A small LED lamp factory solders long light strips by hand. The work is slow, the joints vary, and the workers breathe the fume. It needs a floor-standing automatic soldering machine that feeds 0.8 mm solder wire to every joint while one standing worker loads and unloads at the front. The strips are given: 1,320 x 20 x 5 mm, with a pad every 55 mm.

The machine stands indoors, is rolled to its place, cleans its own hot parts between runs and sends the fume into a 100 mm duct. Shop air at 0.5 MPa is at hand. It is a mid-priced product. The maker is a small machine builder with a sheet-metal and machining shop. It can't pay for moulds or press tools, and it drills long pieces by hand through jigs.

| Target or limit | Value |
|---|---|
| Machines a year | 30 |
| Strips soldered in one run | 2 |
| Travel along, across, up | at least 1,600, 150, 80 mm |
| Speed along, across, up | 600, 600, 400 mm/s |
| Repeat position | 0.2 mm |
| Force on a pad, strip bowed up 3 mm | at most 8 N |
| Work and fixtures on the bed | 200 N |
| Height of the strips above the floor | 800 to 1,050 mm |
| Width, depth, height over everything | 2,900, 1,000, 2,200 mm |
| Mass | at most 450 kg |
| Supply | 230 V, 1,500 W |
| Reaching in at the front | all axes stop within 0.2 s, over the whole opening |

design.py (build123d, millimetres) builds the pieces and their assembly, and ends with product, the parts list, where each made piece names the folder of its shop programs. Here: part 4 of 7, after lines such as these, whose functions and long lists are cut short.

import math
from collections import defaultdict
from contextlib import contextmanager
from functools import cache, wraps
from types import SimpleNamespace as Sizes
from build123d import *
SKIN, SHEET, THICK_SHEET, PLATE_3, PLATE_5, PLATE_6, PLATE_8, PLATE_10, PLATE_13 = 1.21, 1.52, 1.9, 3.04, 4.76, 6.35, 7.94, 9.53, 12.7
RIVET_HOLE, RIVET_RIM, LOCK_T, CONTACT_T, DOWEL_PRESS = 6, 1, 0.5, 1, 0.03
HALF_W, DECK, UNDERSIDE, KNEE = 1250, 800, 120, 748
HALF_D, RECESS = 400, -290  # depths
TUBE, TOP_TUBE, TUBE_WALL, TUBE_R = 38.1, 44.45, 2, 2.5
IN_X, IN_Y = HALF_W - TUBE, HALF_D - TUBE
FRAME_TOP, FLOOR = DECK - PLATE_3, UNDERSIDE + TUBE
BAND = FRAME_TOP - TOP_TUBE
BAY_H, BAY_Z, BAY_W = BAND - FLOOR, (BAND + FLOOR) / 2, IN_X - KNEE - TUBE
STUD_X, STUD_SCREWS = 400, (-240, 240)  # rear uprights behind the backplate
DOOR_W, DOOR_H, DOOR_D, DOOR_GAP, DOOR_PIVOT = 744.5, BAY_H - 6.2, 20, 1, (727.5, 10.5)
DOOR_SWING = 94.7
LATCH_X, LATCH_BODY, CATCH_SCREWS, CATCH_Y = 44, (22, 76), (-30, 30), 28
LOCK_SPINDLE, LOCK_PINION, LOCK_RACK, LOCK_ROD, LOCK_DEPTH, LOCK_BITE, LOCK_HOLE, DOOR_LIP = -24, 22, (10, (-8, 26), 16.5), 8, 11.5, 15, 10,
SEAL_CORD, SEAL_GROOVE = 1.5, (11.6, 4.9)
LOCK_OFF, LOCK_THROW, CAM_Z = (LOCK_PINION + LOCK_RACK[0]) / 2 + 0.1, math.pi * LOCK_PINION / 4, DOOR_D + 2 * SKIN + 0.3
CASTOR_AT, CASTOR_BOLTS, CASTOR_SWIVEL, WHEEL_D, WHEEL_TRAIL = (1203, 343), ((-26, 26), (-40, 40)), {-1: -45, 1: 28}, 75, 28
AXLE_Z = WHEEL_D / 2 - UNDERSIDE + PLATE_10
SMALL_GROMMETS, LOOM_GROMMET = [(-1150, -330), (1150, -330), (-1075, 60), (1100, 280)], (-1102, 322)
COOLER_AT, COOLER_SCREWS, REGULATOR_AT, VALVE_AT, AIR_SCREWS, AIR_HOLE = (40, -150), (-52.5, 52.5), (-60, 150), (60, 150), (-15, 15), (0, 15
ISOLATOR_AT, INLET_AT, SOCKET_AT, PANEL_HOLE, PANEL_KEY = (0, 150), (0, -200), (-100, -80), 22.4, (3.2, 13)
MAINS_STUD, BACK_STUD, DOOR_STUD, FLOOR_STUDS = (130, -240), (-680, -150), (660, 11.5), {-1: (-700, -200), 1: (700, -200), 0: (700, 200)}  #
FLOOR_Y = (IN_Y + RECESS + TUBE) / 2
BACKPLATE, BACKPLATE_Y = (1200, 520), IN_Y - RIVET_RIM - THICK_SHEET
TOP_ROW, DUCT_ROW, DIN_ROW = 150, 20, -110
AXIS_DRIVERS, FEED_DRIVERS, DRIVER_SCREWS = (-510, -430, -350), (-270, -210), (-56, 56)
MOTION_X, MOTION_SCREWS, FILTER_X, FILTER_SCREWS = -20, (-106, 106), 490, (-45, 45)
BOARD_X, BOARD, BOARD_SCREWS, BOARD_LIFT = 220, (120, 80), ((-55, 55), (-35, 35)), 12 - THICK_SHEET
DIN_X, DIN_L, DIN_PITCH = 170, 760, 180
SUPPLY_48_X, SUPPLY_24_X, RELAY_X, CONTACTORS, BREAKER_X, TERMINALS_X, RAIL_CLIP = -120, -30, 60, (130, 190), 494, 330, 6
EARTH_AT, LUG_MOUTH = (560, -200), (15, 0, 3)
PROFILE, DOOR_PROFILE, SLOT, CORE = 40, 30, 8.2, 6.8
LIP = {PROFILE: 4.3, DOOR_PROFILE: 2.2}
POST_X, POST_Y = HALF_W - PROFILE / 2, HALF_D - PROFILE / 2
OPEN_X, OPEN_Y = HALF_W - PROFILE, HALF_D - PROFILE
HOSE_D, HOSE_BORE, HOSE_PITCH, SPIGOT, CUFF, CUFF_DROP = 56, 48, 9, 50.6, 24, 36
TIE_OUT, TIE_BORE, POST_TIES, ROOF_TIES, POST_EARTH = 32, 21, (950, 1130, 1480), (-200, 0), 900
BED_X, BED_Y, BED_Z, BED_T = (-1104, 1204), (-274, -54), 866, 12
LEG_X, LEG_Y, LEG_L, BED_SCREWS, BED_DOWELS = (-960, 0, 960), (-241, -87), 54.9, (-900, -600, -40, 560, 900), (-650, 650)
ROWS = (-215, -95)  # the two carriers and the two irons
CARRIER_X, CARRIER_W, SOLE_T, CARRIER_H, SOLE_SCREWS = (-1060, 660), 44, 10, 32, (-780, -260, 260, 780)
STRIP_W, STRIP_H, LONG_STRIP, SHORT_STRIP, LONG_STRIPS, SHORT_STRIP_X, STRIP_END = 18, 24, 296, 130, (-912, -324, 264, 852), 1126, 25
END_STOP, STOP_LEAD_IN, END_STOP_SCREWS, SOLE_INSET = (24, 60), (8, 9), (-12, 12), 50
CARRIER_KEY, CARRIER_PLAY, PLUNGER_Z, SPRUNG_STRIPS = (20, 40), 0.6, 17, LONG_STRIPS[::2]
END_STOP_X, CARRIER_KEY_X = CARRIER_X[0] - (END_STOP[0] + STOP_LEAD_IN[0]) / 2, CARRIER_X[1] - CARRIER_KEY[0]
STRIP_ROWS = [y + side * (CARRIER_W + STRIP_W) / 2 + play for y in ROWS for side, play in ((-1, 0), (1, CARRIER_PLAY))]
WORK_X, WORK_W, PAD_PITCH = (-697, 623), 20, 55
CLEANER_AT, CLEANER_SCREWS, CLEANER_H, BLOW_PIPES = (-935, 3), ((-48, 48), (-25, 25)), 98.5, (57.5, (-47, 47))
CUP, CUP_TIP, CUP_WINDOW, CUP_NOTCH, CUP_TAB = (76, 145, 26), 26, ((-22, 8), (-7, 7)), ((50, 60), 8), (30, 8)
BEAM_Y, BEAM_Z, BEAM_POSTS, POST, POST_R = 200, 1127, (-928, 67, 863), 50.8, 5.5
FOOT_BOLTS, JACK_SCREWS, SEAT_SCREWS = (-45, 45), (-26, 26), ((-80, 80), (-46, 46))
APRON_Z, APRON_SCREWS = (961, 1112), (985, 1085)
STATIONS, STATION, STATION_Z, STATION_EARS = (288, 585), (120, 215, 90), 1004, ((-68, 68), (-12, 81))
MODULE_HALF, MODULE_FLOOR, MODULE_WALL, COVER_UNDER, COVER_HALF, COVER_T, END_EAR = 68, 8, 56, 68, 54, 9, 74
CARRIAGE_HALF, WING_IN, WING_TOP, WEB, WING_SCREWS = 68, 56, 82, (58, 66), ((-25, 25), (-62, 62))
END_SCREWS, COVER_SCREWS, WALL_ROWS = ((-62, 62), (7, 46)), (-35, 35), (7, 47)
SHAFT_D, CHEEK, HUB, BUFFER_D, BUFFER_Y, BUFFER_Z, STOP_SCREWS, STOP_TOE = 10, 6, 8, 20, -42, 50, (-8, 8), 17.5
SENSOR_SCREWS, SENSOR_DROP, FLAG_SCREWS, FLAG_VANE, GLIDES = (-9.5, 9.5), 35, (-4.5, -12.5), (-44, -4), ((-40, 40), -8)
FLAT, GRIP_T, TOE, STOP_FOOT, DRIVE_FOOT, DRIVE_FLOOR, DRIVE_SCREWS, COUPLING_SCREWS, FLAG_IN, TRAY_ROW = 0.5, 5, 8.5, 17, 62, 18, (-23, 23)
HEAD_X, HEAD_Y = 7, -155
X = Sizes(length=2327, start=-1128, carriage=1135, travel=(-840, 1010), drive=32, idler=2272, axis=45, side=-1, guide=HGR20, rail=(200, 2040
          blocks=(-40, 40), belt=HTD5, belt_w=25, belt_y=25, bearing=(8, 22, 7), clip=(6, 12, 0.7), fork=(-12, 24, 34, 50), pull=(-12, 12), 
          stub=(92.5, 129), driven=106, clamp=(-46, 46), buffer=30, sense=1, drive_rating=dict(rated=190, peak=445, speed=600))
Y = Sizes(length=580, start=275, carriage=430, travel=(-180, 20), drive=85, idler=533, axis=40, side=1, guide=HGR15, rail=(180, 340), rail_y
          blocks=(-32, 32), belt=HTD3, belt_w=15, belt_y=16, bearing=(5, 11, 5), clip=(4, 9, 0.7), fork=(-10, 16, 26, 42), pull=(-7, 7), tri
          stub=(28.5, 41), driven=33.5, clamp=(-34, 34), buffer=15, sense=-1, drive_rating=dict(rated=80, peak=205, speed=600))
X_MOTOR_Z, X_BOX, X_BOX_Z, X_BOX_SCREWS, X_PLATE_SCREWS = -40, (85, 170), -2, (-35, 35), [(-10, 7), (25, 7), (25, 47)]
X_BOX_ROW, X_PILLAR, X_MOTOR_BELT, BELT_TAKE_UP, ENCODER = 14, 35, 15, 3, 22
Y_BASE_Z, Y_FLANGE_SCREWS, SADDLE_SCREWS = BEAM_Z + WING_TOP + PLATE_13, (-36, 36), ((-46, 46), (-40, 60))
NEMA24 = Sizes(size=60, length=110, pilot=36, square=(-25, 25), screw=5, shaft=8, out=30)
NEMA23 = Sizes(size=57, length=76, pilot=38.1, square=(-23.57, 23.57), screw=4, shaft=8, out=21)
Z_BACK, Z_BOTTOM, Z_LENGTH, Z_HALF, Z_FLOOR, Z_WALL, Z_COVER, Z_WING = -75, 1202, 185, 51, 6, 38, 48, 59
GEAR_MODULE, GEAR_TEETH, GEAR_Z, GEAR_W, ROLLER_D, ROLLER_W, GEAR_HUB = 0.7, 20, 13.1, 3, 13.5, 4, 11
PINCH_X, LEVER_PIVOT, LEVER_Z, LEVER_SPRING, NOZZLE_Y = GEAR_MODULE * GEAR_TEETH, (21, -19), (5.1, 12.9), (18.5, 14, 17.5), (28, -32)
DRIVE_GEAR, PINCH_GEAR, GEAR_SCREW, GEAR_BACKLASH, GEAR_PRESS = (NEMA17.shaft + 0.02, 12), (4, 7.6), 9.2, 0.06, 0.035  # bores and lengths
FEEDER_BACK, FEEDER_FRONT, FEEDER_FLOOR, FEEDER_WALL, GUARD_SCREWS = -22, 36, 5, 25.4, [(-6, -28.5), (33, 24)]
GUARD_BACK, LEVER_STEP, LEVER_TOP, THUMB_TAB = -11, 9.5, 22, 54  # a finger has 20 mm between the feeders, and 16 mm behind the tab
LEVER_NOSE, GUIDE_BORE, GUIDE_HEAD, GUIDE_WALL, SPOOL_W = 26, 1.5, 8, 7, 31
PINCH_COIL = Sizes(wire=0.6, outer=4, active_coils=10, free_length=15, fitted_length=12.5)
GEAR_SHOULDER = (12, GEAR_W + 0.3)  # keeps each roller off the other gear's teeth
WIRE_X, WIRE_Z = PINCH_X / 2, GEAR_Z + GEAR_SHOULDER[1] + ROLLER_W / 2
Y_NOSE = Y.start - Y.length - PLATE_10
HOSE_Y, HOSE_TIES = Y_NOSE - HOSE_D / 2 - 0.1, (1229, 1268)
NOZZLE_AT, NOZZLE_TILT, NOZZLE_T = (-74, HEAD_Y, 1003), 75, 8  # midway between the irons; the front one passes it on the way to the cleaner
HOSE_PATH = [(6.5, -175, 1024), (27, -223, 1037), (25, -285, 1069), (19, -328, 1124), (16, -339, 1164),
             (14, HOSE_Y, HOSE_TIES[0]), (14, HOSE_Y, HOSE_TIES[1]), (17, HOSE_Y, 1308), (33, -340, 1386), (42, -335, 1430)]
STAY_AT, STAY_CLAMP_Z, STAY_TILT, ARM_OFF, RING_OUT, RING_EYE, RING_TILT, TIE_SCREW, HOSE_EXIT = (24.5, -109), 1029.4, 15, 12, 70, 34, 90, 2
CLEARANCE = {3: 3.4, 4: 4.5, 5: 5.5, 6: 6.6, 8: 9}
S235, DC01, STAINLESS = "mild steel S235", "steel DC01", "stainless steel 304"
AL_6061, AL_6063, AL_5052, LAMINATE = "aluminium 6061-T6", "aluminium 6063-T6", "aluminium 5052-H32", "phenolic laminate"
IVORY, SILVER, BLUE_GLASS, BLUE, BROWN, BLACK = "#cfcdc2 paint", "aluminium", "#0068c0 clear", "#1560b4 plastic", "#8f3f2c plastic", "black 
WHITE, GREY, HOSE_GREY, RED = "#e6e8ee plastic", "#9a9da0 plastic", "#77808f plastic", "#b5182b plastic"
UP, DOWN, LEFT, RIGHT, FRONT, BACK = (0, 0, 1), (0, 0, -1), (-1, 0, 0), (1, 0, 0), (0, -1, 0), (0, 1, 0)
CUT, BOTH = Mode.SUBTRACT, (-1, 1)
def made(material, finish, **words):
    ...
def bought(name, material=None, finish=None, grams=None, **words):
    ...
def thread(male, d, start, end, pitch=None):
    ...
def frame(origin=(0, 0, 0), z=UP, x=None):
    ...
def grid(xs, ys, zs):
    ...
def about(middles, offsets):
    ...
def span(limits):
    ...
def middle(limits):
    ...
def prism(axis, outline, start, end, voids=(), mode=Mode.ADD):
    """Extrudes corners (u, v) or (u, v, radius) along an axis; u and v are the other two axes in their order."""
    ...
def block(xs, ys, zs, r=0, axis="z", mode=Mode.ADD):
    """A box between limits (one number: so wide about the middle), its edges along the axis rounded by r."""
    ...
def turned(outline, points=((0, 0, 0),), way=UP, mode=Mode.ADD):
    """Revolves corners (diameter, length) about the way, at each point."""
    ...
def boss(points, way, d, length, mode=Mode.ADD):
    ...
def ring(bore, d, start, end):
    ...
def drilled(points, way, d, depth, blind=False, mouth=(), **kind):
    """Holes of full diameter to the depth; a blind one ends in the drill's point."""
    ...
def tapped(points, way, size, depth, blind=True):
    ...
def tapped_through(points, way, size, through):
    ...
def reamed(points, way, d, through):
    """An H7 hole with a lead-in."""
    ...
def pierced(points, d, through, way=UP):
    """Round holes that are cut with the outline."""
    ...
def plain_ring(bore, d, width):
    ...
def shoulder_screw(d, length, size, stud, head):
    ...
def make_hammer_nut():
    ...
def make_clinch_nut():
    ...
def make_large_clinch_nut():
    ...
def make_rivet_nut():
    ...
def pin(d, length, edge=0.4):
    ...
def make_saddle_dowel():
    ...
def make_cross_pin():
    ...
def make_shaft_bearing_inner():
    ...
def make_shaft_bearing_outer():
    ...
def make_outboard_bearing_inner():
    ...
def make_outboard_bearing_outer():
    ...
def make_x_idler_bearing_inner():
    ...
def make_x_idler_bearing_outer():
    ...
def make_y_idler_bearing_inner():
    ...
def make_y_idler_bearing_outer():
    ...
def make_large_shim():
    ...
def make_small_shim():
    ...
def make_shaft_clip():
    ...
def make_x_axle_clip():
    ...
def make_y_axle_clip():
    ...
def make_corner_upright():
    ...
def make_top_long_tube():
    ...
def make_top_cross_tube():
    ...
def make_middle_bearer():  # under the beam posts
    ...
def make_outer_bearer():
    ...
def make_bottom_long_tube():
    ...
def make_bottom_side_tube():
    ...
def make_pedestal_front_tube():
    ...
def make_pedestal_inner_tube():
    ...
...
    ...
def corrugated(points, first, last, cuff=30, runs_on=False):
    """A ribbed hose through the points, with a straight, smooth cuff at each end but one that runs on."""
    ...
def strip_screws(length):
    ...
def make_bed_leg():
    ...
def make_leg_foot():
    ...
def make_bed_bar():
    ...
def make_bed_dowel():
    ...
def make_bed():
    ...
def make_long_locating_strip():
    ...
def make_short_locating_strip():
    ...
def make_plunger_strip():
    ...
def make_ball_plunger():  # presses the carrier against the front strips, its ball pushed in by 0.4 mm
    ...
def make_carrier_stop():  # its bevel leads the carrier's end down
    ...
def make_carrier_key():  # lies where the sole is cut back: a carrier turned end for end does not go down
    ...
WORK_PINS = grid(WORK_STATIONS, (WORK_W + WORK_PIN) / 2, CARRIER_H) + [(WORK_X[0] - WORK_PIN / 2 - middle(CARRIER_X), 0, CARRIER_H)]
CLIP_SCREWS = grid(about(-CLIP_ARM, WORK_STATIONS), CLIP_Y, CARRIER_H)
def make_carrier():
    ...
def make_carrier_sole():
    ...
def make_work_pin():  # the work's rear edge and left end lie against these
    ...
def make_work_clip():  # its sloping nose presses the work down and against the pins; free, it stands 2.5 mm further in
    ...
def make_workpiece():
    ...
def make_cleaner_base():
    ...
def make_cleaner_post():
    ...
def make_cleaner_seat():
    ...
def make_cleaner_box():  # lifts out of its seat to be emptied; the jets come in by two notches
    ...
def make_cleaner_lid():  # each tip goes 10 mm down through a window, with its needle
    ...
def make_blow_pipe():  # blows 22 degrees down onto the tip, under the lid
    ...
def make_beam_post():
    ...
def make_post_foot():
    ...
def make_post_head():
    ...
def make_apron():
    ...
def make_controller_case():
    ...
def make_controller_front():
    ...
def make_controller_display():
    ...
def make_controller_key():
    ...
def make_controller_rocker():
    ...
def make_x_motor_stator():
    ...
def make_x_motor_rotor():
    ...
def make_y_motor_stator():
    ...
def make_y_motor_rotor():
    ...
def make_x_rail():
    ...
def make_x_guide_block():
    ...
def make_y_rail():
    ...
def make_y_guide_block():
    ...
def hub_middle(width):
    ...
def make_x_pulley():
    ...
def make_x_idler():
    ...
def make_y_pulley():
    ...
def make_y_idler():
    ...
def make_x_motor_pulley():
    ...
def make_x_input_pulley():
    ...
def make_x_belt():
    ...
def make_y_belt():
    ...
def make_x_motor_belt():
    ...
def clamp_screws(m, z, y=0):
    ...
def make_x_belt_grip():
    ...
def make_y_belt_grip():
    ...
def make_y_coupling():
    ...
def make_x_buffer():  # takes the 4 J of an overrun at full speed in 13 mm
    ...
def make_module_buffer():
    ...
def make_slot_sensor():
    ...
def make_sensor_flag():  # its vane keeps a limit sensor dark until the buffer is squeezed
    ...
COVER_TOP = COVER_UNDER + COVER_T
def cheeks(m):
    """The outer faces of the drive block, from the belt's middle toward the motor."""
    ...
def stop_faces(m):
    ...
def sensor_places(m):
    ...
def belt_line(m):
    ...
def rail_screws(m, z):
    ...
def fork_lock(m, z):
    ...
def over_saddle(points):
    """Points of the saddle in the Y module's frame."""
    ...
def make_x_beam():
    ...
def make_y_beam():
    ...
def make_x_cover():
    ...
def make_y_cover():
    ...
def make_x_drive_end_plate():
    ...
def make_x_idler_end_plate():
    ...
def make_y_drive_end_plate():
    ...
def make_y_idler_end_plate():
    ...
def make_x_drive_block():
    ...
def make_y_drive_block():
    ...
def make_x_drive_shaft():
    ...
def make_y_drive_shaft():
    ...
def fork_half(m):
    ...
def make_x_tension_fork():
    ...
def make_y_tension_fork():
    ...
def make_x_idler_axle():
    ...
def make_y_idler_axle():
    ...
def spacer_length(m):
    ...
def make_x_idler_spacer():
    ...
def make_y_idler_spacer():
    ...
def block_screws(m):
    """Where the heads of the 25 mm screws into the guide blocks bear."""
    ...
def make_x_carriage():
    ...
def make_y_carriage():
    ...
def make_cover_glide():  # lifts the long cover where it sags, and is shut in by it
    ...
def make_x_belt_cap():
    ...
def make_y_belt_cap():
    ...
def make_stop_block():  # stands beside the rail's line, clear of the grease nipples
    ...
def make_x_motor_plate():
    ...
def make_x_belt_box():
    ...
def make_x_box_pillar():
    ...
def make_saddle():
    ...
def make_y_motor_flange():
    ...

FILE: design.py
@made(AL_6061, SILVER)
def make_pinch_lever():
    with BuildPart() as lever:
        prism("z", [(16.5, -23.5, 3), (25.5, -23.5, 4), (25.5, -14, 4), (20, -5, 5), (20, 18.5, 4), (LEVER_NOSE, 24.5, 1), (LEVER_NOSE, 33, 10), (29.5, THUMB_TAB, 2),
                    (24.5, THUMB_TAB, 2), (23.5, 40, 10), (21, 33, 4), (WIRE_X + 5, 33, 1), (WIRE_X + 5, 10, 5), (9.5, 4, 4), (9.5, -4, 4)], LEVER_Z[0], LEVER_TOP)
        block((0, FEEDER_FRONT), (NOZZLE_Y[1], LEVER_STEP), (LEVER_Z[1], LEVER_TOP), mode=CUT)
        reamed([(*LEVER_PIVOT, LEVER_Z[1])], DOWN, 4, span(LEVER_Z))
        tapped_through([(PINCH_X, 0, LEVER_Z[1])], DOWN, 3, span(LEVER_Z))
        drilled([(20, *LEVER_SPRING[1:])], LEFT, 4.5, 20 - LEVER_SPRING[0], flat=True)
    return lever.part


@made(STAINLESS, "stainless steel")
def make_pinch_spring():
    return plain_ring(PINCH_COIL.outer - 2 * PINCH_COIL.wire, PINCH_COIL.outer, PINCH_COIL.fitted_length)


@bought("shoulder screw 4 x 8, M3", "steel", "steel", 2, threads=[thread(True, 3, (0, 0, 0), (0, 0, -4.5))])
def make_feeder_pivot():
    return shoulder_screw(3.96, 8, 3, 4.5, 7)


@bought("knurled thumb screw M5 x 8", "stainless steel", "stainless steel", 10, threads=[thread(True, 5, (0, 0, 0), (0, 0, -8))])
def make_pressure_screw():
    with BuildPart() as screw:
        turned([(0, -8), (5, -8), (5, 0), (20, 0), (20, 3.5), (19, 4), (0, 4)])
    return screw.part


def gear_teeth():
    """Involute teeth of 20 degrees, one of them on +x."""
    pitch = GEAR_MODULE * GEAR_TEETH / 2
    base, root, tip = pitch * math.cos(math.radians(20)), pitch - 1.25 * GEAR_MODULE, pitch + GEAR_MODULE

    def involute(r):
        angle = math.acos(min(base / r, 1))
        return math.tan(angle) - angle

    half = (math.pi * GEAR_MODULE / 2 - GEAR_BACKLASH) / (2 * pitch) + involute(pitch)
    flank = [(r, half - involute(r)) for r in (root, base, (base + pitch) / 2, pitch, (pitch + tip) / 2, tip)]
    tooth = [(r, -a) for r, a in flank] + flank[::-1]
    return [(r * math.cos(a + 2 * math.pi * k / GEAR_TEETH), r * math.sin(a + 2 * math.pi * k / GEAR_TEETH)) for k in range(GEAR_TEETH) for r, a in tooth]


def feed_gear(bore, length):
    prism("z", gear_teeth(), 0, GEAR_W)
    boss([(0, 0, 0)], UP, *GEAR_SHOULDER)
    turned([(0, GEAR_W), (GEAR_HUB + GEAR_PRESS, GEAR_W), (GEAR_HUB + GEAR_PRESS, length - 0.4), (GEAR_HUB - 0.8, length), (0, length)])
    pierced([(0, 0)], bore, length)


@made("brass C360", "brass")
def make_drive_gear():
    with BuildPart() as gear:
        feed_gear(*DRIVE_GEAR)
        tapped_through([(GEAR_HUB / 2 + 0.02, 0, GEAR_SCREW)], LEFT, 3, 3.6)
    return gear.part


@made("brass C360", "brass")
def make_pinch_gear():
    with BuildPart() as gear:
        feed_gear(*PINCH_GEAR)
    return gear.part


ROLLER_OUTLINE = [(GEAR_HUB, 0), (ROLLER_D, 0), (ROLLER_D, ROLLER_W - 0.3), (ROLLER_D - 0.6, ROLLER_W), (GEAR_HUB, ROLLER_W)]


@made("tool steel O1", "steel")
def make_feed_roller():  # knurled and hardened
    with BuildPart() as roller:
        turned(ROLLER_OUTLINE)
    return roller.part


GUIDE_BODY = [(8, -GUIDE_HEAD), (8, 0), (5, 0), (5, 6), (3.8, 6.6)]
GUIDE_OUTLINE, OUTLET_OUTLINE = [*GUIDE_BODY, (3.8, 10), (2.6, 17)], [*GUIDE_BODY, (3.8, 27)]
GUIDE_THREAD, GUIDE_RELIEF, GUIDE_MOUTH, GUIDE_LAND, TUBE_THREAD, FUNNEL = (6.6, 1.5), 3.9, 2, 12, (3, 5), 2.8


def guide_bush(outline):
    end = outline[-1][1]
    turned([(GUIDE_BORE, -GUIDE_HEAD), *outline, (GUIDE_BORE, end)])
    turned([(GUIDE_RELIEF, 0), (6, 0), (6, GUIDE_THREAD[1]), (GUIDE_RELIEF, GUIDE_THREAD[1])], mode=CUT)
    drilled([(0, 0, -GUIDE_HEAD)], UP, GUIDE_MOUTH, GUIDE_HEAD + end - GUIDE_LAND, blind=True)
    tapped([(0, 0, -GUIDE_HEAD)], UP, *TUBE_THREAD)  # the PTFE tube is screwed in


@made("brass C360", "brass", threads=[thread(True, 5, *grid(0, 0, GUIDE_THREAD))])
def make_wire_guide():
    with BuildPart() as guide:
        guide_bush(GUIDE_OUTLINE)
    return guide.part


@made("brass C360", "brass", threads=[thread(True, 5, *grid(0, 0, GUIDE_THREAD))])
def make_wire_outlet():  # its 60 degree funnel opens 5 mm under the rollers, and catches a wire that is 1.2 mm off line
    with BuildPart() as outlet:
        guide_bush(OUTLET_OUTLINE)
        turned([(0, 0), (2 * FUNNEL * math.tan(math.radians(30)), 0), (0, FUNNEL)], [(0, 0, OUTLET_OUTLINE[-1][1])], DOWN, CUT)
    return outlet.part


@bought("ISO2338 8x70")
def make_spool_spindle():
    return pin(8, 70)


@bought("shaft collar DIN 705, 8 x 16 x 8", "steel", "zinc steel", 9)
def make_spool_collar():
    with BuildPart() as collar:
        ring(8.02, 16, 0, 8)
        tapped_through([(8, 0, 4)], LEFT, 4, 4.6)
    return collar.part


@bought("spool of 0.8 mm solder wire, 100 g", "PS", "#176b3a plastic", 115)
def make_solder_spool():
    with BuildPart() as spool:
        turned([(8.3, 0), (14, 0), (14, 6), (50, 6), (50, 8), (39, 8), (39, 29), (50, 29), (50, SPOOL_W), (8.3, SPOOL_W)])
    return spool.part


# ---------------------------------------------------------------- Fume hose on the head

NOZZLE_OUTLINE = [(60, 0), (76, 0), (76, NOZZLE_T), (SPIGOT, NOZZLE_T), (SPIGOT, 25), (HOSE_BORE - 1, 28), (43, 28), (43, 6)]
BARB_ROOT, BARB_GROOVES = SPIGOT - 2, ((14, 16), (20, 22))  # the hose's cuff sinks into them
NOZZLE_WAY = Vector(math.sin(math.radians(NOZZLE_TILT)), 0, math.cos(math.radians(NOZZLE_TILT)))


@made(AL_6061, SILVER)
def make_fume_nozzle():
    with BuildPart() as nozzle:
        turned(NOZZLE_OUTLINE)
        for start, end in BARB_GROOVES:
            turned([(BARB_ROOT, start), (SPIGOT, start), (SPIGOT, end), (BARB_ROOT, end)], mode=CUT)
    return nozzle.part


STRETCH_HOSE = "stretch fume hose 50 mm with two cuffs, drawing out from 1.3 to 2.6 m"


@bought(STRETCH_HOSE, "TPE", HOSE_GREY, 100)
def make_head_hose():
    return corrugated([NOZZLE_WAY * NOZZLE_T, *[Vector(p) - Vector(NOZZLE_AT) for p in HOSE_PATH]], NOZZLE_WAY, Vector(HOSE_EXIT).normalized(), CUFF, runs_on=True)


@bought(STRETCH_HOSE, "TPE", HOSE_GREY, 12)
def make_hose_cuff():
    return plain_ring(HOSE_BORE, HOSE_D - 2, CUFF + 6)


@bought("worm-drive hose clip 40 to 60 mm", "stainless steel", "stainless steel", 18)
def make_hose_clip():
    with BuildPart() as clip:
        ring(HOSE_D - 2.4, HOSE_D - 1, -4.5, 4.5)
        block((HOSE_D / 2 - 1, HOSE_D / 2 + 8), 18, 11, 3, "y")
        boss([(HOSE_D / 2 + 3.5, 9, 0)], BACK, 7, 6)
    return clip.part


@bought("screw-mount cable tie 7.6 mm", "PA6", BLACK, 3)
def make_hose_tie():
    centre = Vector(HOSE_PATH[-4][0] - HEAD_X, HOSE_Y - Y_NOSE)

    def outline(out):
        radius, corners = HOSE_D / 2 + out, [Vector(side * (MODULE_HALF + out), -out) for side in BOTH]
        ways = [(centre - p).rotate(Axis.Z, side * math.degrees(math.asin(radius / (centre - p).length))) for p, side in zip(corners, BOTH)]
        apex = corners[0] + ways[0] * ((corners[1] - corners[0]).cross(ways[1]).Z / ways[0].cross(ways[1]).Z)
        tail = PLATE_10 + TIE_SCREW + 5
        return [(corners[0].X, tail), (corners[0].X, -out), (apex.X, apex.Y, radius), (corners[1].X, -out), (corners[1].X, tail)]

    with BuildPart() as tie:
        prism("z", outline(SKIN), -3.8, 3.8)
        prism("z", outline(0), -3.8, 3.8, mode=CUT)
        pierced([(-MODULE_HALF - 2, PLATE_10 + TIE_SCREW, 0)], CLEARANCE[3], 2 * MODULE_HALF + 4, RIGHT)
    return tie.part


@bought("hardened and ground shaft 6 g6 x 220", "steel", "steel", 49)
def make_hose_stay():
    return pin(6, 220)


@bought("hardened and ground shaft 6 g6 x 115", "steel", "steel", 25)
def make_hose_arm():
    return pin(6, 115)


@made(AL_6061, SILVER)
def make_cross_clamp():
    tilt = math.radians(STAY_TILT)
    c, s = math.cos(tilt), math.sin(tilt)
    with BuildPart() as clamp:
        prism("y", [((side * 9 - z * s) / c, z) for side, z in ((-1, -8), (1, -8), (1, 8), (-1, 8))], -ARM_OFF - 8, 8)
        drilled([(0, 0, 8)], DOWN, 6.1, 16)
        drilled([(9 * c, -ARM_OFF, 9 * s)], (-c, 0, -s), 6.1, 18)
        tapped_through([(0, 8, 0)], FRONT, 4, 5.8)
        tapped_through([(0, -ARM_OFF - 8, 0)], BACK, 4, 5.8)
    return clamp.part


@bought("hose clip 58 mm with a screw clamp for a 6 mm rod", "PA6", HOSE_GREY, 3)
def make_hose_ring():
    with BuildPart() as part:
        turned([(HOSE_D + 2, -2), (HOSE_D + 5, -2), (HOSE_D + 5, 2), (HOSE_D + 2, 2)], way=Vector(UP).rotate(Axis.Y, RING_TILT))
        boss([(-6, RING_EYE, 0)], RIGHT, 9.6, 12)
        pierced([(-6, RING_EYE, 0)], 6, 12, RIGHT)
    return part.part


# ---------------------------------------------------------------- Putting it together, in order
# Set screws, pivots, the ball screw's nut and all screws that ride on an axis get threadlocker, which is not listed as a join

pieces, places, bodies = {}, defaultdict(list), defaultdict(list, frame=[])
joins, joints, stops, couples, springs, drives, cables, order = [], [], [], [], [], [], [], []
here = Sizes(frame=Location(), body="frame", steps=order, onward=())
CAP, PAN, FLUSH, GRUB = ("Cap screw", "ISO4762"), ("Button screw", "ISO7380"), ("Countersunk screw", "ISO10642"), ("Set screw", "ISO4026")


@contextmanager
def station(place=Location(), body=None):
    """Works in another frame, or on another body."""
    before = here.frame, here.body
    here.frame, here.body = here.frame * place, body or here.body
    yield
    here.frame, here.body = before


def spot(point):
    return [round(v, 3) for v in (here.frame * Pos(*point)).position]


def heading(way):
    return [round(v, 6) for v in (here.frame * Pos(*way)).position - here.frame.position]


@contextmanager
def reached(*moves):
    """The further moves by which a piece in a tight place gets clear of the machine."""
    here.onward = moves
    yield
    here.onward = ()


def step(names, way, travel, **words):
    if way and here.onward:
        way, words = None, {**words, "path": [[v * travel for v in heading(way)], *map(list, here.onward)]}
    here.steps.append({"put": names, **({"from": heading(way), "travel": travel} if here.steps and way else {}), **words})


@contextmanager
def aside(name, way=UP, travel=300, **words):
    """Builds a group on the bench, then puts it on."""
    before, here.steps = here.steps, []
    yield
    name = f"{name} {sum(s.get('group', '').startswith(name) for s in order) + 1}"
    order.append({"group": name, "steps": here.steps})
    here.steps = before
    step(["@" + name], way, travel, **words)


def copy_of(name, entry, place, body=None):
    pieces[name] = entry
    places[name].append(here.frame * place)
    bodies[body or here.body].append(f"{name}-{len(places[name])}")
    return f"{name}-{len(places[name])}"


def put(make, place=Location(), way=UP, travel=100, body=None, **words):
    name = copy_of(make.name, make, place, body)
    step([name], way, travel, **words)
    return name


def put_unit(parts, way=UP, travel=100):
    """The parts (piece, place, body) of one bought unit, in one step."""
    names = [copy_of(make.name, make, *rest) for make, *rest in parts]
    step(names, way, travel)
    return names


def screws(kind, d, length, points, way=UP, body=None, reach=2):
    names = [copy_of(f"{kind[0]} M{d}x{length}", {"bought": f"{kind[1]} M{d}x{length}"}, frame(p, way), body) for p in points]
    step(names, way, length + reach)
    return names


def join(how, first, *others):
    joins.extend([first, other, how] for other in others)
    return first


def joint(name, kind, at, axis, **words):
    joints.append({"name": name, "type": kind, "on": here.body, "moves": name, "at": spot(at), "axis": heading(axis), **words})
    return name


def stop(name, at, *between):
    stops.append({"joint": name, "at": at, "between": list(between)})


def quarter_turn():
    return {"at": spot((0, 0, 0)), "axis": heading(UP), "angle": 90}


def quarter_turned(make, place):
    """Goes through a slot's mouth, and is locked by a quarter turn."""
    with station(place):
        return put(make, Location(), UP, 20, turn=quarter_turn())


def hammer_nuts(points, slot=RIGHT, size=PROFILE, face=0):
    """Nuts in the slot of a profile whose face looks along z."""
    for x, y, *_ in points:
        quarter_turned(make_hammer_nut, frame((x, y, face - LIP[size]), UP, slot))


def clinch_nuts(sheet, points, side=DOWN, make=make_clinch_nut):
    return join("press", sheet, *[put(make, frame(point, side), side, 20) for point in points])


def rivet_nuts(wall, points, side=UP):
    join("crimp", wall, *[put(make_rivet_nut, frame(point, side), side, 20) for point in points])


def dowels(make, part, points, way=UP):
    """Pins pressed into the part; each stands on its point, along the way."""
    join("press", part, *[put(make, frame(point, way), way, 40) for point in points])


def along_y(x, y, z):
    return frame((x, y, z), UP, BACK)


def upright(x, y, z, face=BACK):
    return frame((x, y, z), face, UP)


def build_cabinet():
    # MIG welds on the frame, TIG stitches on the skins
    low, high, corner_x, corner_y, knee = UNDERSIDE + TUBE / 2, BAND + TOP_TUBE / 2, IN_X + TUBE / 2, IN_Y + TUBE / 2, KNEE + TUBE / 2
    jamb_y, rear_tube = RECESS + TUBE / 2, put(make_bottom_long_tube, Pos(0, corner_y, low))
    corners, inners, sides, jambs, rears = {}, {}, {}, {}, {}
    for s in BOTH:
        out = (s, 0, 0)
        corners[s, 1] = join("weld", put(make_corner_upright, upright(s * corner_x, corner_y, (UNDERSIDE + FRAME_TOP) / 2), out), rear_tube)
        sides[s] = join("weld", put(make_bottom_side_tube, along_y(s * corner_x, 0, low)), corners[s, 1])
        corners[s, -1] = join("weld", put(make_corner_upright, upright(s * corner_x, -corner_y, (UNDERSIDE + FRAME_TOP) / 2), FRONT), sides[s])
        inners[s] = join("weld", put(make_pedestal_inner_tube, frame((s * knee, -TUBE / 2, low), (0, 0, s), FRONT)), rear_tube)
        front = join("weld", put(make_pedestal_front_tube, frame((s * (IN_X + KNEE) / 2, -corner_y, low), (0, 0, -s), (-s, 0, 0))), corners[s, -1], inners[s])
        join("weld", put(make_pedestal_floor, Pos(s * (IN_X - BAY_W / 2), 0, FLOOR - TUBE_R - SKIN)), front, inners[s], sides[s], rear_tube)
        jambs[s] = join("weld", put(make_door_jamb, upright(s * knee, jamb_y, BAY_Z)), inners[s])
        rears[s] = [join("weld", put(make_rear_upright, upright(s * x, corner_y, BAY_Z, face)), rear_tube) for x, face in ((knee, BACK), (STUD_X, FRONT))]
        for t, cross in zip(BOTH, (front, rear_tube)):
            join("weld", put(make_castor_pad, Pos(s * CASTOR_AT[0], t * CASTOR_AT[1], UNDERSIDE - PLATE_10), DOWN), sides[s], cross)
    sill = join("weld", put(make_door_sill, Pos(0, jamb_y, low), DOWN), *inners.values())
    with aside("middle floor", DOWN, 100):
        floor = put(make_middle_floor, Pos(0, FLOOR_Y, FLOOR - TUBE_R - SKIN))
        for place in FLOOR_EARTHS.values():
            press_earth_stud(floor, place)
    join("weld", floor, sill, rear_tube, *inners.values())
    tops = [join("weld", put(make_top_long_tube, Pos(0, t * corner_y, high)), corners[-1, t], corners[1, t]) for t in BOTH]
    join("weld", tops[1], *rears[-1], *rears[1])
    crosses, bearers = {}, {}
    for s in BOTH:
        end = join("weld", put(make_top_cross_tube, along_y(s * corner_x, 0, high)), corners[s, -1], corners[s, 1])
        crosses[s] = join("weld", put(make_top_cross_tube, along_y(s * knee, 0, high)), *tops, jambs[s])
        bearers[s] = join("weld", put(make_outer_bearer, Pos(s * (IN_X - BAY_W / 2), BEAM_Y, high)), end, crosses[s])
        join("weld", put(make_side_panel, frame((s * (HALF_W - TUBE_R - SKIN), 0, BAY_Z), (s, 0, 0), BACK), (s, 0, 0)), end, sides[s], corners[s, -1], corners[s, 1])
        join("weld", put(make_pedestal_panel, frame((s * KNEE, -HALF_D, BAY_Z), BACK, (s, 0, 0)), FRONT, 200), corners[s, -1], jambs[s])
        with station(rear_panel(s)), aside("rear panel", UP, 100):
            if s > 0:
                panel = press_earth_stud(put(make_mains_panel), MAINS_EARTH, THICK_SHEET)
            else:
                panel = clinch_nuts(put(make_air_panel), air_screws(REGULATOR_AT, 0))
                clinch_nuts(panel, air_screws(VALVE_AT, THICK_SHEET), UP)
        join("weld", panel, corners[s, 1], rears[s][0], rear_tube, tops[1])
    lintel = join("weld", put(make_door_lintel, Pos(0, jamb_y, high)), *crosses.values())
    bearers[0] = join("weld", put(make_middle_bearer, Pos(0, BEAM_Y, high)), *crosses.values())
    pads = [join("weld", put(make_deck_pad, Pos(x, y, FRAME_TOP - PLATE_13)), bearers[k]) for k, x in enumerate(BEAM_POSTS, -1) for y in about(BEAM_Y, FOOT_BOLTS)]
    with station(Pos(0, 0, FRAME_TOP)), aside("deck", UP, 100):
        deck = clinch_nuts(put(make_deck), CLEANER_NUTS)
        clinch_nuts(deck, HOOD_NUTS, DOWN, make_large_clinch_nut)
    join("weld", deck, *tops, *crosses.values(), *pads)
    for y in LEG_Y:
        feet = [join("weld", put(make_leg_foot, Pos(x, y, DECK)), deck) for x in LEG_X]
        legs = [join("weld", put(make_bed_leg, upright(x, y, DECK + PLATE_5 + LEG_L / 2)), foot) for x, foot in zip(LEG_X, feet)]
        join("weld", put(make_bed_bar, Pos(0, y, BED_Z)), *legs)
    # The weldment is now drilled and coated
    rivet_nuts(sill, grid(CATCH_SCREWS, RECESS + CATCH_Y, FLOOR))
    for s in BOTH:
        for wall, z, side in ((sill, FLOOR, UP), (lintel, BAND, DOWN)):
            rivet_nuts(wall, [(s * DOOR_PIVOT[0], RECESS + DOOR_PIVOT[1], z)], side)
        for wall, x, y, side in zip(rears[s], (knee, STUD_X), (HALF_D, IN_Y), (BACK, FRONT)):
            rivet_nuts(wall, grid(s * x, y, about(BAY_Z, STUD_SCREWS)), side)
        for t in BOTH:
            with station(Pos(s * CASTOR_AT[0], t * CASTOR_AT[1], UNDERSIDE - PLATE_10)):
                fork = Rot(0, 0, CASTOR_SWIVEL[s] if t < 0 else 90)
                axle = fork * Pos(WHEEL_TRAIL, 0, AXLE_Z)
                put_unit([(make_castor_plate, Location()), (make_castor_fork, fork), (make_castor_pedal, fork), (make_castor_axle, axle), (make_castor_wheel, axle)], DOWN)
                for point in grid(*CASTOR_BOLTS, -4):
                    screws(CAP, 8, 12, [point], DOWN, reach=1)
    for make, points in ((make_small_grommet, SMALL_GROMMETS), (make_large_grommet, [LOOM_GROMMET])):
        for x, y in points:
            join("press", put(make, Pos(x, y, DECK)), deck)


def rear_panel(side):
    return frame((side * (IN_X - BAY_W / 2), HALF_D - TUBE_R - THICK_SHEET, BAY_Z), BACK, LEFT)


def door_frame(side):
    return frame((0, RECESS, BAY_Z), BACK, (side, 0, 0))

BACKPLATE_FRAME, BACK_PANEL_FRAME = frame((0, BACKPLATE_Y, BAY_Z), FRONT, RIGHT), frame((0, HALF_D + RIVET_RIM, BAY_Z), BACK, LEFT)
# Earth studs, each lug's mouth toward +x; those on the floor serve the two doors and the back panel
MAINS_EARTH, BACK_EARTH = frame((*MAINS_STUD, 0), DOWN, BACK), frame((*BACK_STUD, 0), DOWN, FRONT)
DOOR_EARTHS = {side: frame(door_stud(side), (0, -side, 0), LEFT) for side in BOTH}
HOOD_EARTH = frame((POST_X, -OPEN_Y, POST_EARTH), BACK, DOWN)
FLOOR_EARTHS = {key: frame((x, y, FLOOR - TUBE_R), UP, (-x, 0, 0)) for key, (x, y) in FLOOR_STUDS.items()}


def press_earth_stud(sheet, place, t=SKIN):
    """The sheet is masked round it when it is coated."""
    with station(place):
        return join("press", sheet, put(make_earth_stud, Pos(0, 0, -t), DOWN, 20))


def fit_earth_lug(place):
    with station(place):
        for make, z in ((make_lock_washer, 0), (make_earth_lug, LOCK_T), (make_earth_nut, LOCK_T + 1)):
            put(make, Pos(0, 0, z), travel=60)


def build_electrics():
    with station(rear_panel(1)):
        for make, (x, y) in ((make_isolator, ISOLATOR_AT), (make_mains_inlet, INLET_AT), (make_pendant_socket, SOCKET_AT)):
            put(make, Pos(x, y, THICK_SHEET))
            with reached((0, -100, 0), (-600, 0, 0), (0, -900, 0)):
                put(make_panel_nut, Pos(x, y, 0), DOWN, 60)
        with reached((0, -100, 0), (-600, 0, 0), (0, -900, 0)):
            fit_earth_lug(MAINS_EARTH)
    with reached((0, -900, 0)):
        for place in FLOOR_EARTHS.values():
            fit_earth_lug(place)
    with station(rear_panel(-1)):
        with reached((0, -100, 0), (600, 0, 0), (0, -900, 0)):
            put(make_cabinet_fan, frame((*COOLER_AT, 0), DOWN, RIGHT), DOWN)
            with station(frame((*VALVE_AT, 0), DOWN, LEFT)):
                put(make_air_valve)
                screws(CAP, 4, 8, air_screws((0, 0), 3))
        join("press", put(make_air_grommet, Pos(*AIR_HOLE, THICK_SHEET)), "Air panel-1")
        put(make_fan_filter, Pos(*COOLER_AT, THICK_SHEET))
        screws(PAN, 4, 16, grid(*(about(c, COOLER_SCREWS) for c in COOLER_AT), THICK_SHEET + 8))
        with station(Pos(*REGULATOR_AT, THICK_SHEET)):
            put(make_air_regulator)
            screws(CAP, 4, 8, air_screws((0, 0), 3))
    with station(BACKPLATE_FRAME):
        with aside("backplate", UP, 900):
            plate = clinch_nuts(put(make_backplate), unit_screws(-THICK_SHEET) + din_screws(-THICK_SHEET))
            join("press", plate, *[put(make_board_pillar, Pos(BOARD_X + x, TOP_ROW + y, z), DOWN, 20) for x, y, z in grid(*BOARD_SCREWS, -THICK_SHEET)])
            press_earth_stud(plate, Pos(*EARTH_AT), THICK_SHEET)
            for make, x in zip([make_closed_loop_driver, make_closed_loop_driver, make_axis_driver, make_feed_driver, make_feed_driver], AXIS_DRIVERS + FEED_DRIVERS):
                put(make, Pos(x, TOP_ROW))
            put(make_motion_controller, Pos(MOTION_X, TOP_ROW))
            put(make_mains_filter, Pos(FILTER_X, TOP_ROW))
            put(make_wiring_duct, Pos(0, DUCT_ROW))
            screws(CAP, 4, 8, unit_screws(3))
            put(make_duct_lid, Pos(0, DUCT_ROW))
            rail = put(make_din_rail, Pos(DIN_X, DIN_ROW))
            screws(PAN, 4, 6, din_screws(1))
            fit_earth_lug(Pos(*EARTH_AT))
            units = {SUPPLY_48_X: make_drive_supply, SUPPLY_24_X: make_control_supply, RELAY_X: make_safety_relay, TERMINALS_X: make_terminal_strip,
                     BREAKER_X: make_circuit_breaker, **dict.fromkeys(CONTACTORS, make_contactor)}
            for x, make in sorted(units.items()):
                for side in BOTH:
                    join("clamp", put(make_rail_clip, Pos(x + side * (make().bounding_box().size.X + RAIL_CLIP) / 2, DIN_ROW), RIGHT, DIN_L), rail)
                join("snap", put(make, Pos(x, DIN_ROW)), rail)
            with station(Pos(BOARD_X, TOP_ROW)):
                put(make_output_board, Pos(0, 0, BOARD_LIFT))
                screws(PAN, 3, 6, grid(*BOARD_SCREWS, BOARD_LIFT + 1.6))
        screws(PAN, 4, 12, grid((-STUD_X, STUD_X), STUD_SCREWS, 0))


def fit_lock():
    """A quarter turn of the handle draws the rods out of sill and lintel."""
    rods = {}
    for make, name, turn in ((make_lower_lock_rod, "lower rod", 0), (make_upper_lock_rod, "upper rod", 180)):
        with station(Rot(0, 0, turn) * Pos(-LOCK_OFF, 0)):
            joint(name, "slide", (0, 0, LOCK_DEPTH), FRONT, range=[0, LOCK_THROW])
            rods[name] = put(make, way=None, body=name, path=[heading((0, -45, 0)), heading((0, 0, 50)), *map(list, here.onward)])
    clip = put(make_latch_clip, Pos(0, -LOCK_SPINDLE))
    seal = put(make_latch_seal, Pos(0, 0, SEAL_GROOVE[1] + 0.4 * SEAL_CORD))
    cam = put(make_latch_cam, body=joint("latch", "hinge", (0, 0, LOCK_DEPTH), UP, range=[0, 90], holds_by=[seal, "Latch cam-1"]))
    for name, rod in rods.items():
        couples.append({"follows": name, "drive": "latch", "ratio": LOCK_THROW / 90, "between": [rod, cam], "unit": True})
        for end in (0, LOCK_THROW):
            stop(name, end, rod, clip)


def build_doors():
    low, high = FLOOR + RIVET_RIM, BAND - RIVET_RIM
    magnet = put(make_door_magnet, Pos(0, RECESS + CATCH_Y, low))
    screws(PAN, 4, 12, grid(CATCH_SCREWS, RECESS + CATCH_Y, low + 3))
    for s, make, name, first in ((-1, make_left_door, "left door", {"latch": 90, "right door": 90}), (1, make_right_door, "right door", {"latch": 90})):
        x, y = s * DOOR_PIVOT[0], RECESS + DOOR_PIVOT[1]
        joint(name, "hinge", (x, y, BAY_Z), (0, 0, s), range=[0, DOOR_SWING], holds_by="hand", after=first)  # the magnet keeps it shut
        put(make_door_washer, Pos(x, y, low))
        with station(door_frame(s), name), aside(name, DOWN):
            door = press_earth_stud(put(make), DOOR_EARTHS[s])
            fit_earth_lug(DOOR_EARTHS[s])
            if s > 0:
                put(make_latch_case, Pos(LATCH_X, 0), DOWN)
                for side in BOTH:
                    join("press", put(make_rod_guide, frame((LATCH_X + side * LOCK_OFF, side * (SKIN - DOOR_H / 2), LOCK_DEPTH), (0, side, 0)), (0, side, 0), 20), door)
        put(make_door_pivot, Pos(x, y, low), UP, 30)
        put(make_door_pivot, frame((x, y, high), DOWN), DOWN, 30)
        stop(name, 0, door, magnet)
        stop(name, DOOR_SWING, door, f"Pedestal panel-{(s + 3) // 2}")
    with station(door_frame(1) * Pos(LATCH_X, LOCK_SPINDLE), "right door"), reached((0, 100, 0), (640, 0, 0), (0, 900, 0)):
        fit_lock()
    with station(BACK_PANEL_FRAME):
        with aside("back panel", UP, 100):
            press_earth_stud(put(make_back_panel), BACK_EARTH)
            fit_earth_lug(BACK_EARTH)
        screws(PAN, 4, 12, grid((-KNEE - TUBE / 2, KNEE + TUBE / 2), STUD_SCREWS, SKIN))


def build_bed():
    for k, (x, y) in enumerate(zip(BED_DOWELS, LEG_Y)):
        join("press", put(make_bed_dowel, Pos(x, y, BED_Z - 6)), f"Bed bar-{k + 1}")
    with station(Pos(0, 0, BED_Z + BED_T)):
        bed = put(make_bed, Pos(0, 0, -BED_T))
        screws(FLUSH, 6, 20, grid(BED_SCREWS, LEG_Y, 0))
        sprung = grid(SPRUNG_STRIPS, STRIP_ROWS[1::2], 0)
        for point in sprung:
            with station(Pos(*point)), aside("plunger strip"):
                put(make_plunger_strip)
                put(make_ball_plunger, frame((0, -STRIP_W / 2, PLUNGER_Z), BACK), BACK, 30)
        for make, xs, length in ((make_long_locating_strip, LONG_STRIPS, LONG_STRIP), (make_short_locating_strip, SHORT_STRIP_X, SHORT_STRIP)):
            for point in grid(xs, STRIP_ROWS, 0):
                if point not in sprung:
                    put(make, Pos(*point))
            screws(FLUSH, 5, 35, grid(about(xs, strip_screws(length)), STRIP_ROWS, STRIP_H))
        for y in ROWS:
            put(make_carrier_stop, Pos(CARRIER_X[0], y))
            screws(FLUSH, 5, 35, grid(END_STOP_X, about(y, END_STOP_SCREWS), STRIP_H))
            put(make_carrier_key, Pos(CARRIER_KEY_X, y))
            screws(FLUSH, 5, 20, grid(CARRIER_KEY_X, about(y, END_STOP_SCREWS), SOLE_T - 1))
            with station(Pos(middle(CARRIER_X), y, SOLE_T)), aside("carrier"):
                carrier = put(make_carrier)
                join("rests", put(make_carrier_sole, way=DOWN), bed)
                screws(FLUSH, 5, 20, grid(SOLE_SCREWS, 0, -SOLE_T), DOWN)
                dowels(make_work_pin, carrier, [(x, y, 0) for x, y, _ in WORK_PINS])
                clips = [put(make_work_clip, Pos(*point), travel=20) for point in CLIP_SCREWS]
                screws(PAN, 3, 8, [(x, y, z + 0.5) for x, y, z in CLIP_SCREWS])
            join("snap", put(make_workpiece, Pos(middle(WORK_X), y, SOLE_T + CARRIER_H)), *clips)


def build_cleaner():
    top = PLATE_5 + CLEANER_H
    with station(Pos(*CLEANER_AT, DECK)):
        with aside("tip cleaner"):
            base, post, plate = put(make_cleaner_base), put(make_cleaner_post, upright(0, 0, top - CLEANER_H / 2)), put(make_cleaner_seat, Pos(0, 0, top))
            join("weld", post, base, plate)
            for (x, y, z), row in zip(grid(*BLOW_PIPES, PLATE_5), ROWS):  # with the box off, port and spout turn clear of post and seat
                put(make_blow_pipe, frame((x, y, z), UP, (x - CUP_TIP, y - row + HEAD_Y, 0)))
        screws(CAP, 4, 10, grid(*CLEANER_SCREWS, PLATE_5))
        box = join("rests", put(make_cleaner_box, Pos(0, 0, top + SKIN)), plate)
        join("rests", put(make_cleaner_lid, frame((0, 0, top + CUP[2] + 2 * SKIN), DOWN, RIGHT)), box)


def build_posts():
    for x in BEAM_POSTS:
        with station(Pos(x, BEAM_Y)):
            with aside("beam post"):
                post = put(make_beam_post, upright(0, 0, (DECK + BEAM_Z) / 2))
                join("weld", post, put(make_post_foot, Pos(0, 0, DECK), DOWN), put(make_post_head, Pos(0, 0, BEAM_Z)))
            screws(GRUB, 8, 12, grid(JACK_SCREWS, FOOT_BOLTS, DECK + 12))  # level the three heads under the beam
            screws(CAP, 8, 30, grid(FOOT_BOLTS, FOOT_BOLTS, DECK + PLATE_13))
    with station(frame((0, BEAM_Y + POST / 2, STATION_Z), FRONT, RIGHT)):
        put(make_apron, way=DOWN)
        screws(PAN, 4, 8, grid(BEAM_POSTS[1:], about(-STATION_Z, APRON_SCREWS), -PLATE_3), DOWN)
        for x in STATIONS:
            with station(Pos(x, 0)):
                face = STATION[2] + 1
                put_unit([(make_controller_case, Location()), (make_controller_front, Pos(0, 0, STATION[2])), (make_controller_display, Pos(0, 40, face)),
                          *[(make_controller_key, Pos(k, 2, face)) for k in (-20, 0, 20)], (make_controller_rocker, Pos(29, -78, face))], UP, 60)
                screws(PAN, 4, 10, grid(*STATION_EARS, -PLATE_3), DOWN)


def fit_pulley(make, width, bore, screw, body):
    """Slides a pulley on, and sets its screw on the shaft's flat."""
    name = put(make, way=DOWN, travel=40, body=body)
    set_on_flat(width, bore, screw, body)
    return name


def set_on_flat(width, bore, screw, body):
    screws(GRUB, screw, 5, [(bore / 2 - FLAT + 5, 0, hub_middle(width))], RIGHT, body)


def cross_pin(width, wheel, body):
    join("press", put(make_cross_pin, frame((0, 0, hub_middle(width)), RIGHT), RIGHT, 60, body), wheel, "X drive shaft-1")


def fit_sensor(x, y, wing_top):
    with station(Pos(x, y, wing_top - SENSOR_DROP)):
        put(make_slot_sensor, way=BACK, travel=20)
        screws(CAP, 3, 8, grid(SENSOR_SCREWS, 3, 0), BACK)


def fit_flag(*corner):
    with station(Pos(*corner)):
        put(make_sensor_flag, way=RIGHT, travel=30)
        screws(CAP, 3, 6, grid(SKIN, FLAG_IN, FLAG_SCREWS), RIGHT)


def fit_shaft_bearing(m, side, body):
    """Both bearings come from the shaft's far end; the flange lies outside the cheek."""
    place = frame((0, 0, cheeks(m)[side > 0] + 1.5 * side), (0, 0, -side))
    return put_unit([(make_shaft_bearing_inner, place, body), (make_shaft_bearing_outer, place)], DOWN, 70)


def build_module(m, name, kit, fit_motor):
    """Fills a belt module's base, which is in place."""
    shaft_body, idler_body, rotor_body, toward = f"{name} pulley", f"{name} idler", f"{name} rotor", (0, m.side, 0)
    put(kit.rail, Pos(m.rail[0], m.rail_y, MODULE_FLOOR))
    screws(CAP, m.guide.screw, 16, rail_screws(m, MODULE_FLOOR + m.guide.seat))
    for x, side in zip(about(m.carriage, m.blocks), BOTH):
        put(kit.block, frame((x, m.rail_y, MODULE_FLOOR), UP, (side, 0, 0)), RIGHT, m.length - x + 60, name)

    joint(shaft_body, "hinge", (m.drive, m.belt_y, m.axis), BACK)
    on_shaft = frame((m.drive, m.belt_y, m.axis), toward, UP)
    # Pressed together on the bench, each bearing against a sleeve on its inner ring: the near one onto the shaft, then the shaft into the far one
    with aside(f"{name} drive block", None, path=[heading(Vector(toward) * -2), heading((0, 0, 100))]):
        housing = put(kit.drive_block, Pos(m.drive, m.belt_y))
        with station(on_shaft):
            far = fit_shaft_bearing(m, -1, shaft_body)
            driver = put(kit.pulley, way=RIGHT, body=shaft_body)
            with aside(f"{name} drive shaft", UP, 100):
                shaft = put(kit.shaft, body=shaft_body)
                near = fit_shaft_bearing(m, 1, shaft_body)
        for inner, outer in (far, near):
            join("press", outer, housing)
            join("press", shaft, inner)
        with station(on_shaft, shaft_body):
            put(make_shaft_clip, Pos(0, 0, cheeks(m)[0] - 2.55) * Rot(0, 0, 180), RIGHT, 30)
            if m is X:
                cross_pin(m.belt_w, driver, shaft_body)
            else:
                set_on_flat(m.belt_w, SHAFT_D, 4, shaft_body)
    screws(CAP, 5, 12, grid(about(m.drive, DRIVE_SCREWS), m.belt_y, DRIVE_FLOOR - 5.5))

    joint(idler_body, "hinge", (m.idler, m.belt_y, m.axis), BACK)
    with aside(f"{name} tensioner", UP, 100):
        put(kit.fork, Pos(m.idler, m.belt_y))
        with station(frame((m.idler, m.belt_y, m.axis), BACK, UP)):
            half, inners = m.belt_w / 2 + 2, []
            with aside(f"{name} idler wheel", RIGHT, 60):
                idler = put(kit.idler, body=idler_body)
                for side in BOTH:
                    place = frame((0, 0, side * half), (0, 0, -side))
                    inner, outer = put_unit([(kit.inner, place), (kit.outer, place, idler_body)], (0, 0, side), 20)
                    inners.append(inner)
                    join("press", outer, idler)
                    put(kit.shim, frame((0, 0, side * half), (0, 0, side)), (0, 0, side), 10)
                    if side < 0:
                        put(kit.spacer, Pos(0, 0, -spacer_length(m) / 2), travel=30)
            join("press", put(kit.axle), *inners)
            for side in BOTH:
                put(kit.clip, frame((0, 0, side * (fork_half(m) + 0.15)), (0, 0, side), LEFT), RIGHT, 30)
    screws(CAP, 4, 16, [fork_lock(m, MODULE_FLOOR + TOE)])

    buffers = []
    for x, side in zip(stop_faces(m), BOTH):
        with station(frame((x, BUFFER_Y, 0), UP, (side, 0, 0))):
            put(make_stop_block)
            screws(CAP, 5, 25, grid(STOP_FOOT, STOP_SCREWS, MODULE_FLOOR + STOP_TOE))
            buffers.append(put(kit.buffer, frame((0, 0, BUFFER_Z), LEFT), LEFT, 20))
    for x in sensor_places(m):
        fit_sensor(x, MODULE_HALF, WING_TOP)
    for make, place in ((kit.drive_end, Rot(0, 0, 180)), (kit.idler_end, Pos(m.length, 0))):
        with station(place):
            put(make, way=RIGHT, travel=30)
            screws(CAP, 4, 12, grid(PLATE_10 - 4.5, *END_SCREWS), RIGHT)
    screws(CAP, 4, 35, grid(m.length + PLATE_10 - 4.5, about(m.belt_y, m.pull), m.axis), RIGHT)

    with station(Pos(m.carriage, 0), name):
        slide = put(kit.carriage)
        screws(CAP, m.guide.screw, 25, block_screws(m))
        fit_flag(CARRIAGE_HALF, MODULE_HALF, WING_TOP)
        grip = put(kit.grip, Pos(0, m.belt_y, belt_line(m)))
    belt = put(kit.belt, frame((m.drive, m.belt_y, m.axis), BACK, RIGHT), None, in_place="threaded")
    with station(Pos(m.carriage, 0), name):
        put(kit.cap, Pos(0, m.belt_y, belt_line(m) + m.belt.back))
        screws(*kit.cap_screw, clamp_screws(m, belt_line(m) + m.belt.back + PLATE_5, m.belt_y))
        for point in grid(*GLIDES, WEB[1]) if m is X else ():
            join("press", put(make_cover_glide, Pos(*point)), slide)
    motor = fit_motor(shaft_body, rotor_body)
    put(kit.cover)
    screws(PAN, 4, 16, grid((-PLATE_10 / 2, m.length + PLATE_10 / 2), COVER_SCREWS, COVER_TOP))

    joint(name, "slide", (m.carriage, m.rail_y, MODULE_FLOOR + m.guide.h / 2), (m.sense, 0, 0), range=sorted(m.sense * end for end in m.travel))
    for end, rubber in zip(m.travel, buffers):
        stop(name, m.sense * end, slide, rubber)
    couples.append({"follows": shaft_body, "drive": name, "ratio": m.sense * 360 / (m.belt.pitch * m.belt.teeth), "between": [driver, grip], "belt": belt})
    couples.append({"follows": idler_body, "drive": shaft_body, "between": [idler, driver], "belt": belt})
    drives.append({"joint": name, "by": motor, **m.drive_rating})


def fit_x_motor(shaft_body, rotor_body):
    joint(rotor_body, "hinge", (X.drive, -MODULE_HALF, X_MOTOR_Z), BACK)
    belt_z = X.driven - X.belt_y - MODULE_HALF + hub_middle(X_MOTOR_BELT)
    with station(frame((X.drive, -MODULE_HALF, 0), FRONT, RIGHT)):
        with aside("x motor plate", UP, 60):
            plate, place = put(make_x_motor_plate), Pos(0, X.axis)
            inner, outer = put_unit([(make_outboard_bearing_inner, place, shaft_body), (make_outboard_bearing_outer, place)], DOWN, 20)
            join("press", outer, plate)
            join("press", inner, "X drive shaft-1")
        screws(CAP, 4, 12, [(x, y, PLATE_8 - 4.5) for x, y in X_PLATE_SCREWS])
        place = Pos(0, X_MOTOR_Z)
        motor = put_unit([(make_x_motor_stator, place * Rot(0, 0, -90)), (make_x_motor_rotor, place, rotor_body)], DOWN, 50)
        screws(CAP, 5, 14, grid(NEMA24.square, about(X_MOTOR_Z, NEMA24.square), PLATE_8))
        with station(frame((0, X_MOTOR_Z, belt_z), DOWN, RIGHT)):
            small = fit_pulley(make_x_motor_pulley, X_MOTOR_BELT, NEMA24.shaft, 4, rotor_body)
        with station(frame((0, X.axis, belt_z), DOWN, BACK)):
            large = put(make_x_input_pulley, way=DOWN, travel=40, body=shaft_body)
            cross_pin(X_MOTOR_BELT, large, shaft_body)
        belt = put(make_x_motor_belt, frame((0, X_MOTOR_Z, belt_z), UP, BACK), None, in_place="wound")  # endless: it slides on with both pulleys
        couples.append({"follows": rotor_body, "drive": shaft_body, "between": [small, large], "belt": belt})
        for point in grid(X_BOX_SCREWS, X_BOX_ROW, PLATE_8):
            put(make_x_box_pillar, Pos(*point), travel=20)
        put(make_x_belt_box, frame((0, X_BOX_Z, PLATE_8 + X_PILLAR + SKIN), DOWN, LEFT))
        screws(PAN, 3, 6, grid(X_BOX_SCREWS, X_BOX_ROW, PLATE_8 + X_PILLAR + SKIN))
    return motor


def fit_y_motor(shaft_body, _):
    with station(frame((Y.drive, MODULE_HALF + PLATE_13, Y.axis), FRONT, RIGHT)):
        hub = MODULE_HALF + PLATE_13 - Y.belt_y - Y.stub[0] - 0.5
        with aside("y motor", DOWN, 100):
            motor = put_unit([(make_y_motor_stator, Location()), (make_y_motor_rotor, Rot(0, 0, 90), shaft_body)])
            put(make_y_motor_flange)
            screws(CAP, 4, 12, grid(NEMA23.square, NEMA23.square, PLATE_13 - 6))
            put(make_y_coupling, frame((0, 0, hub), DOWN, BACK), body=shaft_body)
            screws(GRUB, 4, 5, [(0, NEMA23.shaft / 2 - FLAT + 5, hub - COUPLING_SCREWS[1])], BACK, shaft_body)
        for point in grid(Y_FLANGE_SCREWS, about(-Y.axis, WALL_ROWS), 4.5):
            screws(CAP, 4, 16, [point], DOWN, reach=25)
        screws(GRUB, 4, 5, [(0, SHAFT_D / 2 - FLAT + 5, hub - COUPLING_SCREWS[0])], BACK, shaft_body)
    return motor


X_FRAME, Y_FRAME, Z_FRAME = Pos(X.start, BEAM_Y, BEAM_Z), frame((HEAD_X, Y.start, Y_BASE_Z), UP, FRONT), frame((Z_BACK, HEAD_Y, Z_BOTTOM), LEFT, UP)


def build_x_and_y():
    with station(X_FRAME):
        put(make_x_beam)
        for y in SEAT_SCREWS[1]:
            screws(CAP, 5, 20, grid(about(about(-X.start, BEAM_POSTS), SEAT_SCREWS[0]), y, -PLATE_13), DOWN)
        build_module(X, "x", Sizes(
            rail=make_x_rail, block=make_x_guide_block, drive_block=make_x_drive_block, pulley=make_x_pulley, shaft=make_x_drive_shaft, fork=make_x_tension_fork,
            idler=make_x_idler, inner=make_x_idler_bearing_inner, outer=make_x_idler_bearing_outer, shim=make_large_shim, axle=make_x_idler_axle, clip=make_x_axle_clip,
            spacer=make_x_idler_spacer, drive_end=make_x_drive_end_plate, idler_end=make_x_idler_end_plate, carriage=make_x_carriage, grip=make_x_belt_grip, belt=make_x_belt,
            cap=make_x_belt_cap, cap_screw=(FLUSH, 4, 20), cover=make_x_cover, buffer=make_x_buffer), fit_x_motor)
    with station(Pos(HEAD_X, BEAM_Y, Y_BASE_Z), "x"):
        with aside("saddle"):
            dowels(make_saddle_dowel, put(make_saddle, Pos(0, 0, -PLATE_13)), grid(0, WING_SCREWS[1], -PLATE_13 - 8))
        screws(CAP, 5, 16, grid(*WING_SCREWS, -5.5))
    with station(Y_FRAME, "x"):
        put(make_y_beam)
        screws(CAP, 5, 20, over_saddle(grid(*SADDLE_SCREWS, MODULE_FLOOR)))
        build_module(Y, "y", Sizes(
            rail=make_y_rail, block=make_y_guide_block, drive_block=make_y_drive_block, pulley=make_y_pulley, shaft=make_y_drive_shaft, fork=make_y_tension_fork,
            idler=make_y_idler, inner=make_y_idler_bearing_inner, outer=make_y_idler_bearing_outer, shim=make_small_shim, axle=make_y_idler_axle, clip=make_y_axle_clip,
            spacer=make_y_idler_spacer, drive_end=make_y_drive_end_plate, idler_end=make_y_idler_end_plate, carriage=make_y_carriage, grip=make_y_belt_grip, belt=make_y_belt,
            cap=make_y_belt_cap, cap_screw=(CAP, 4, 18), cover=make_y_cover, buffer=make_module_buffer), fit_y_motor)
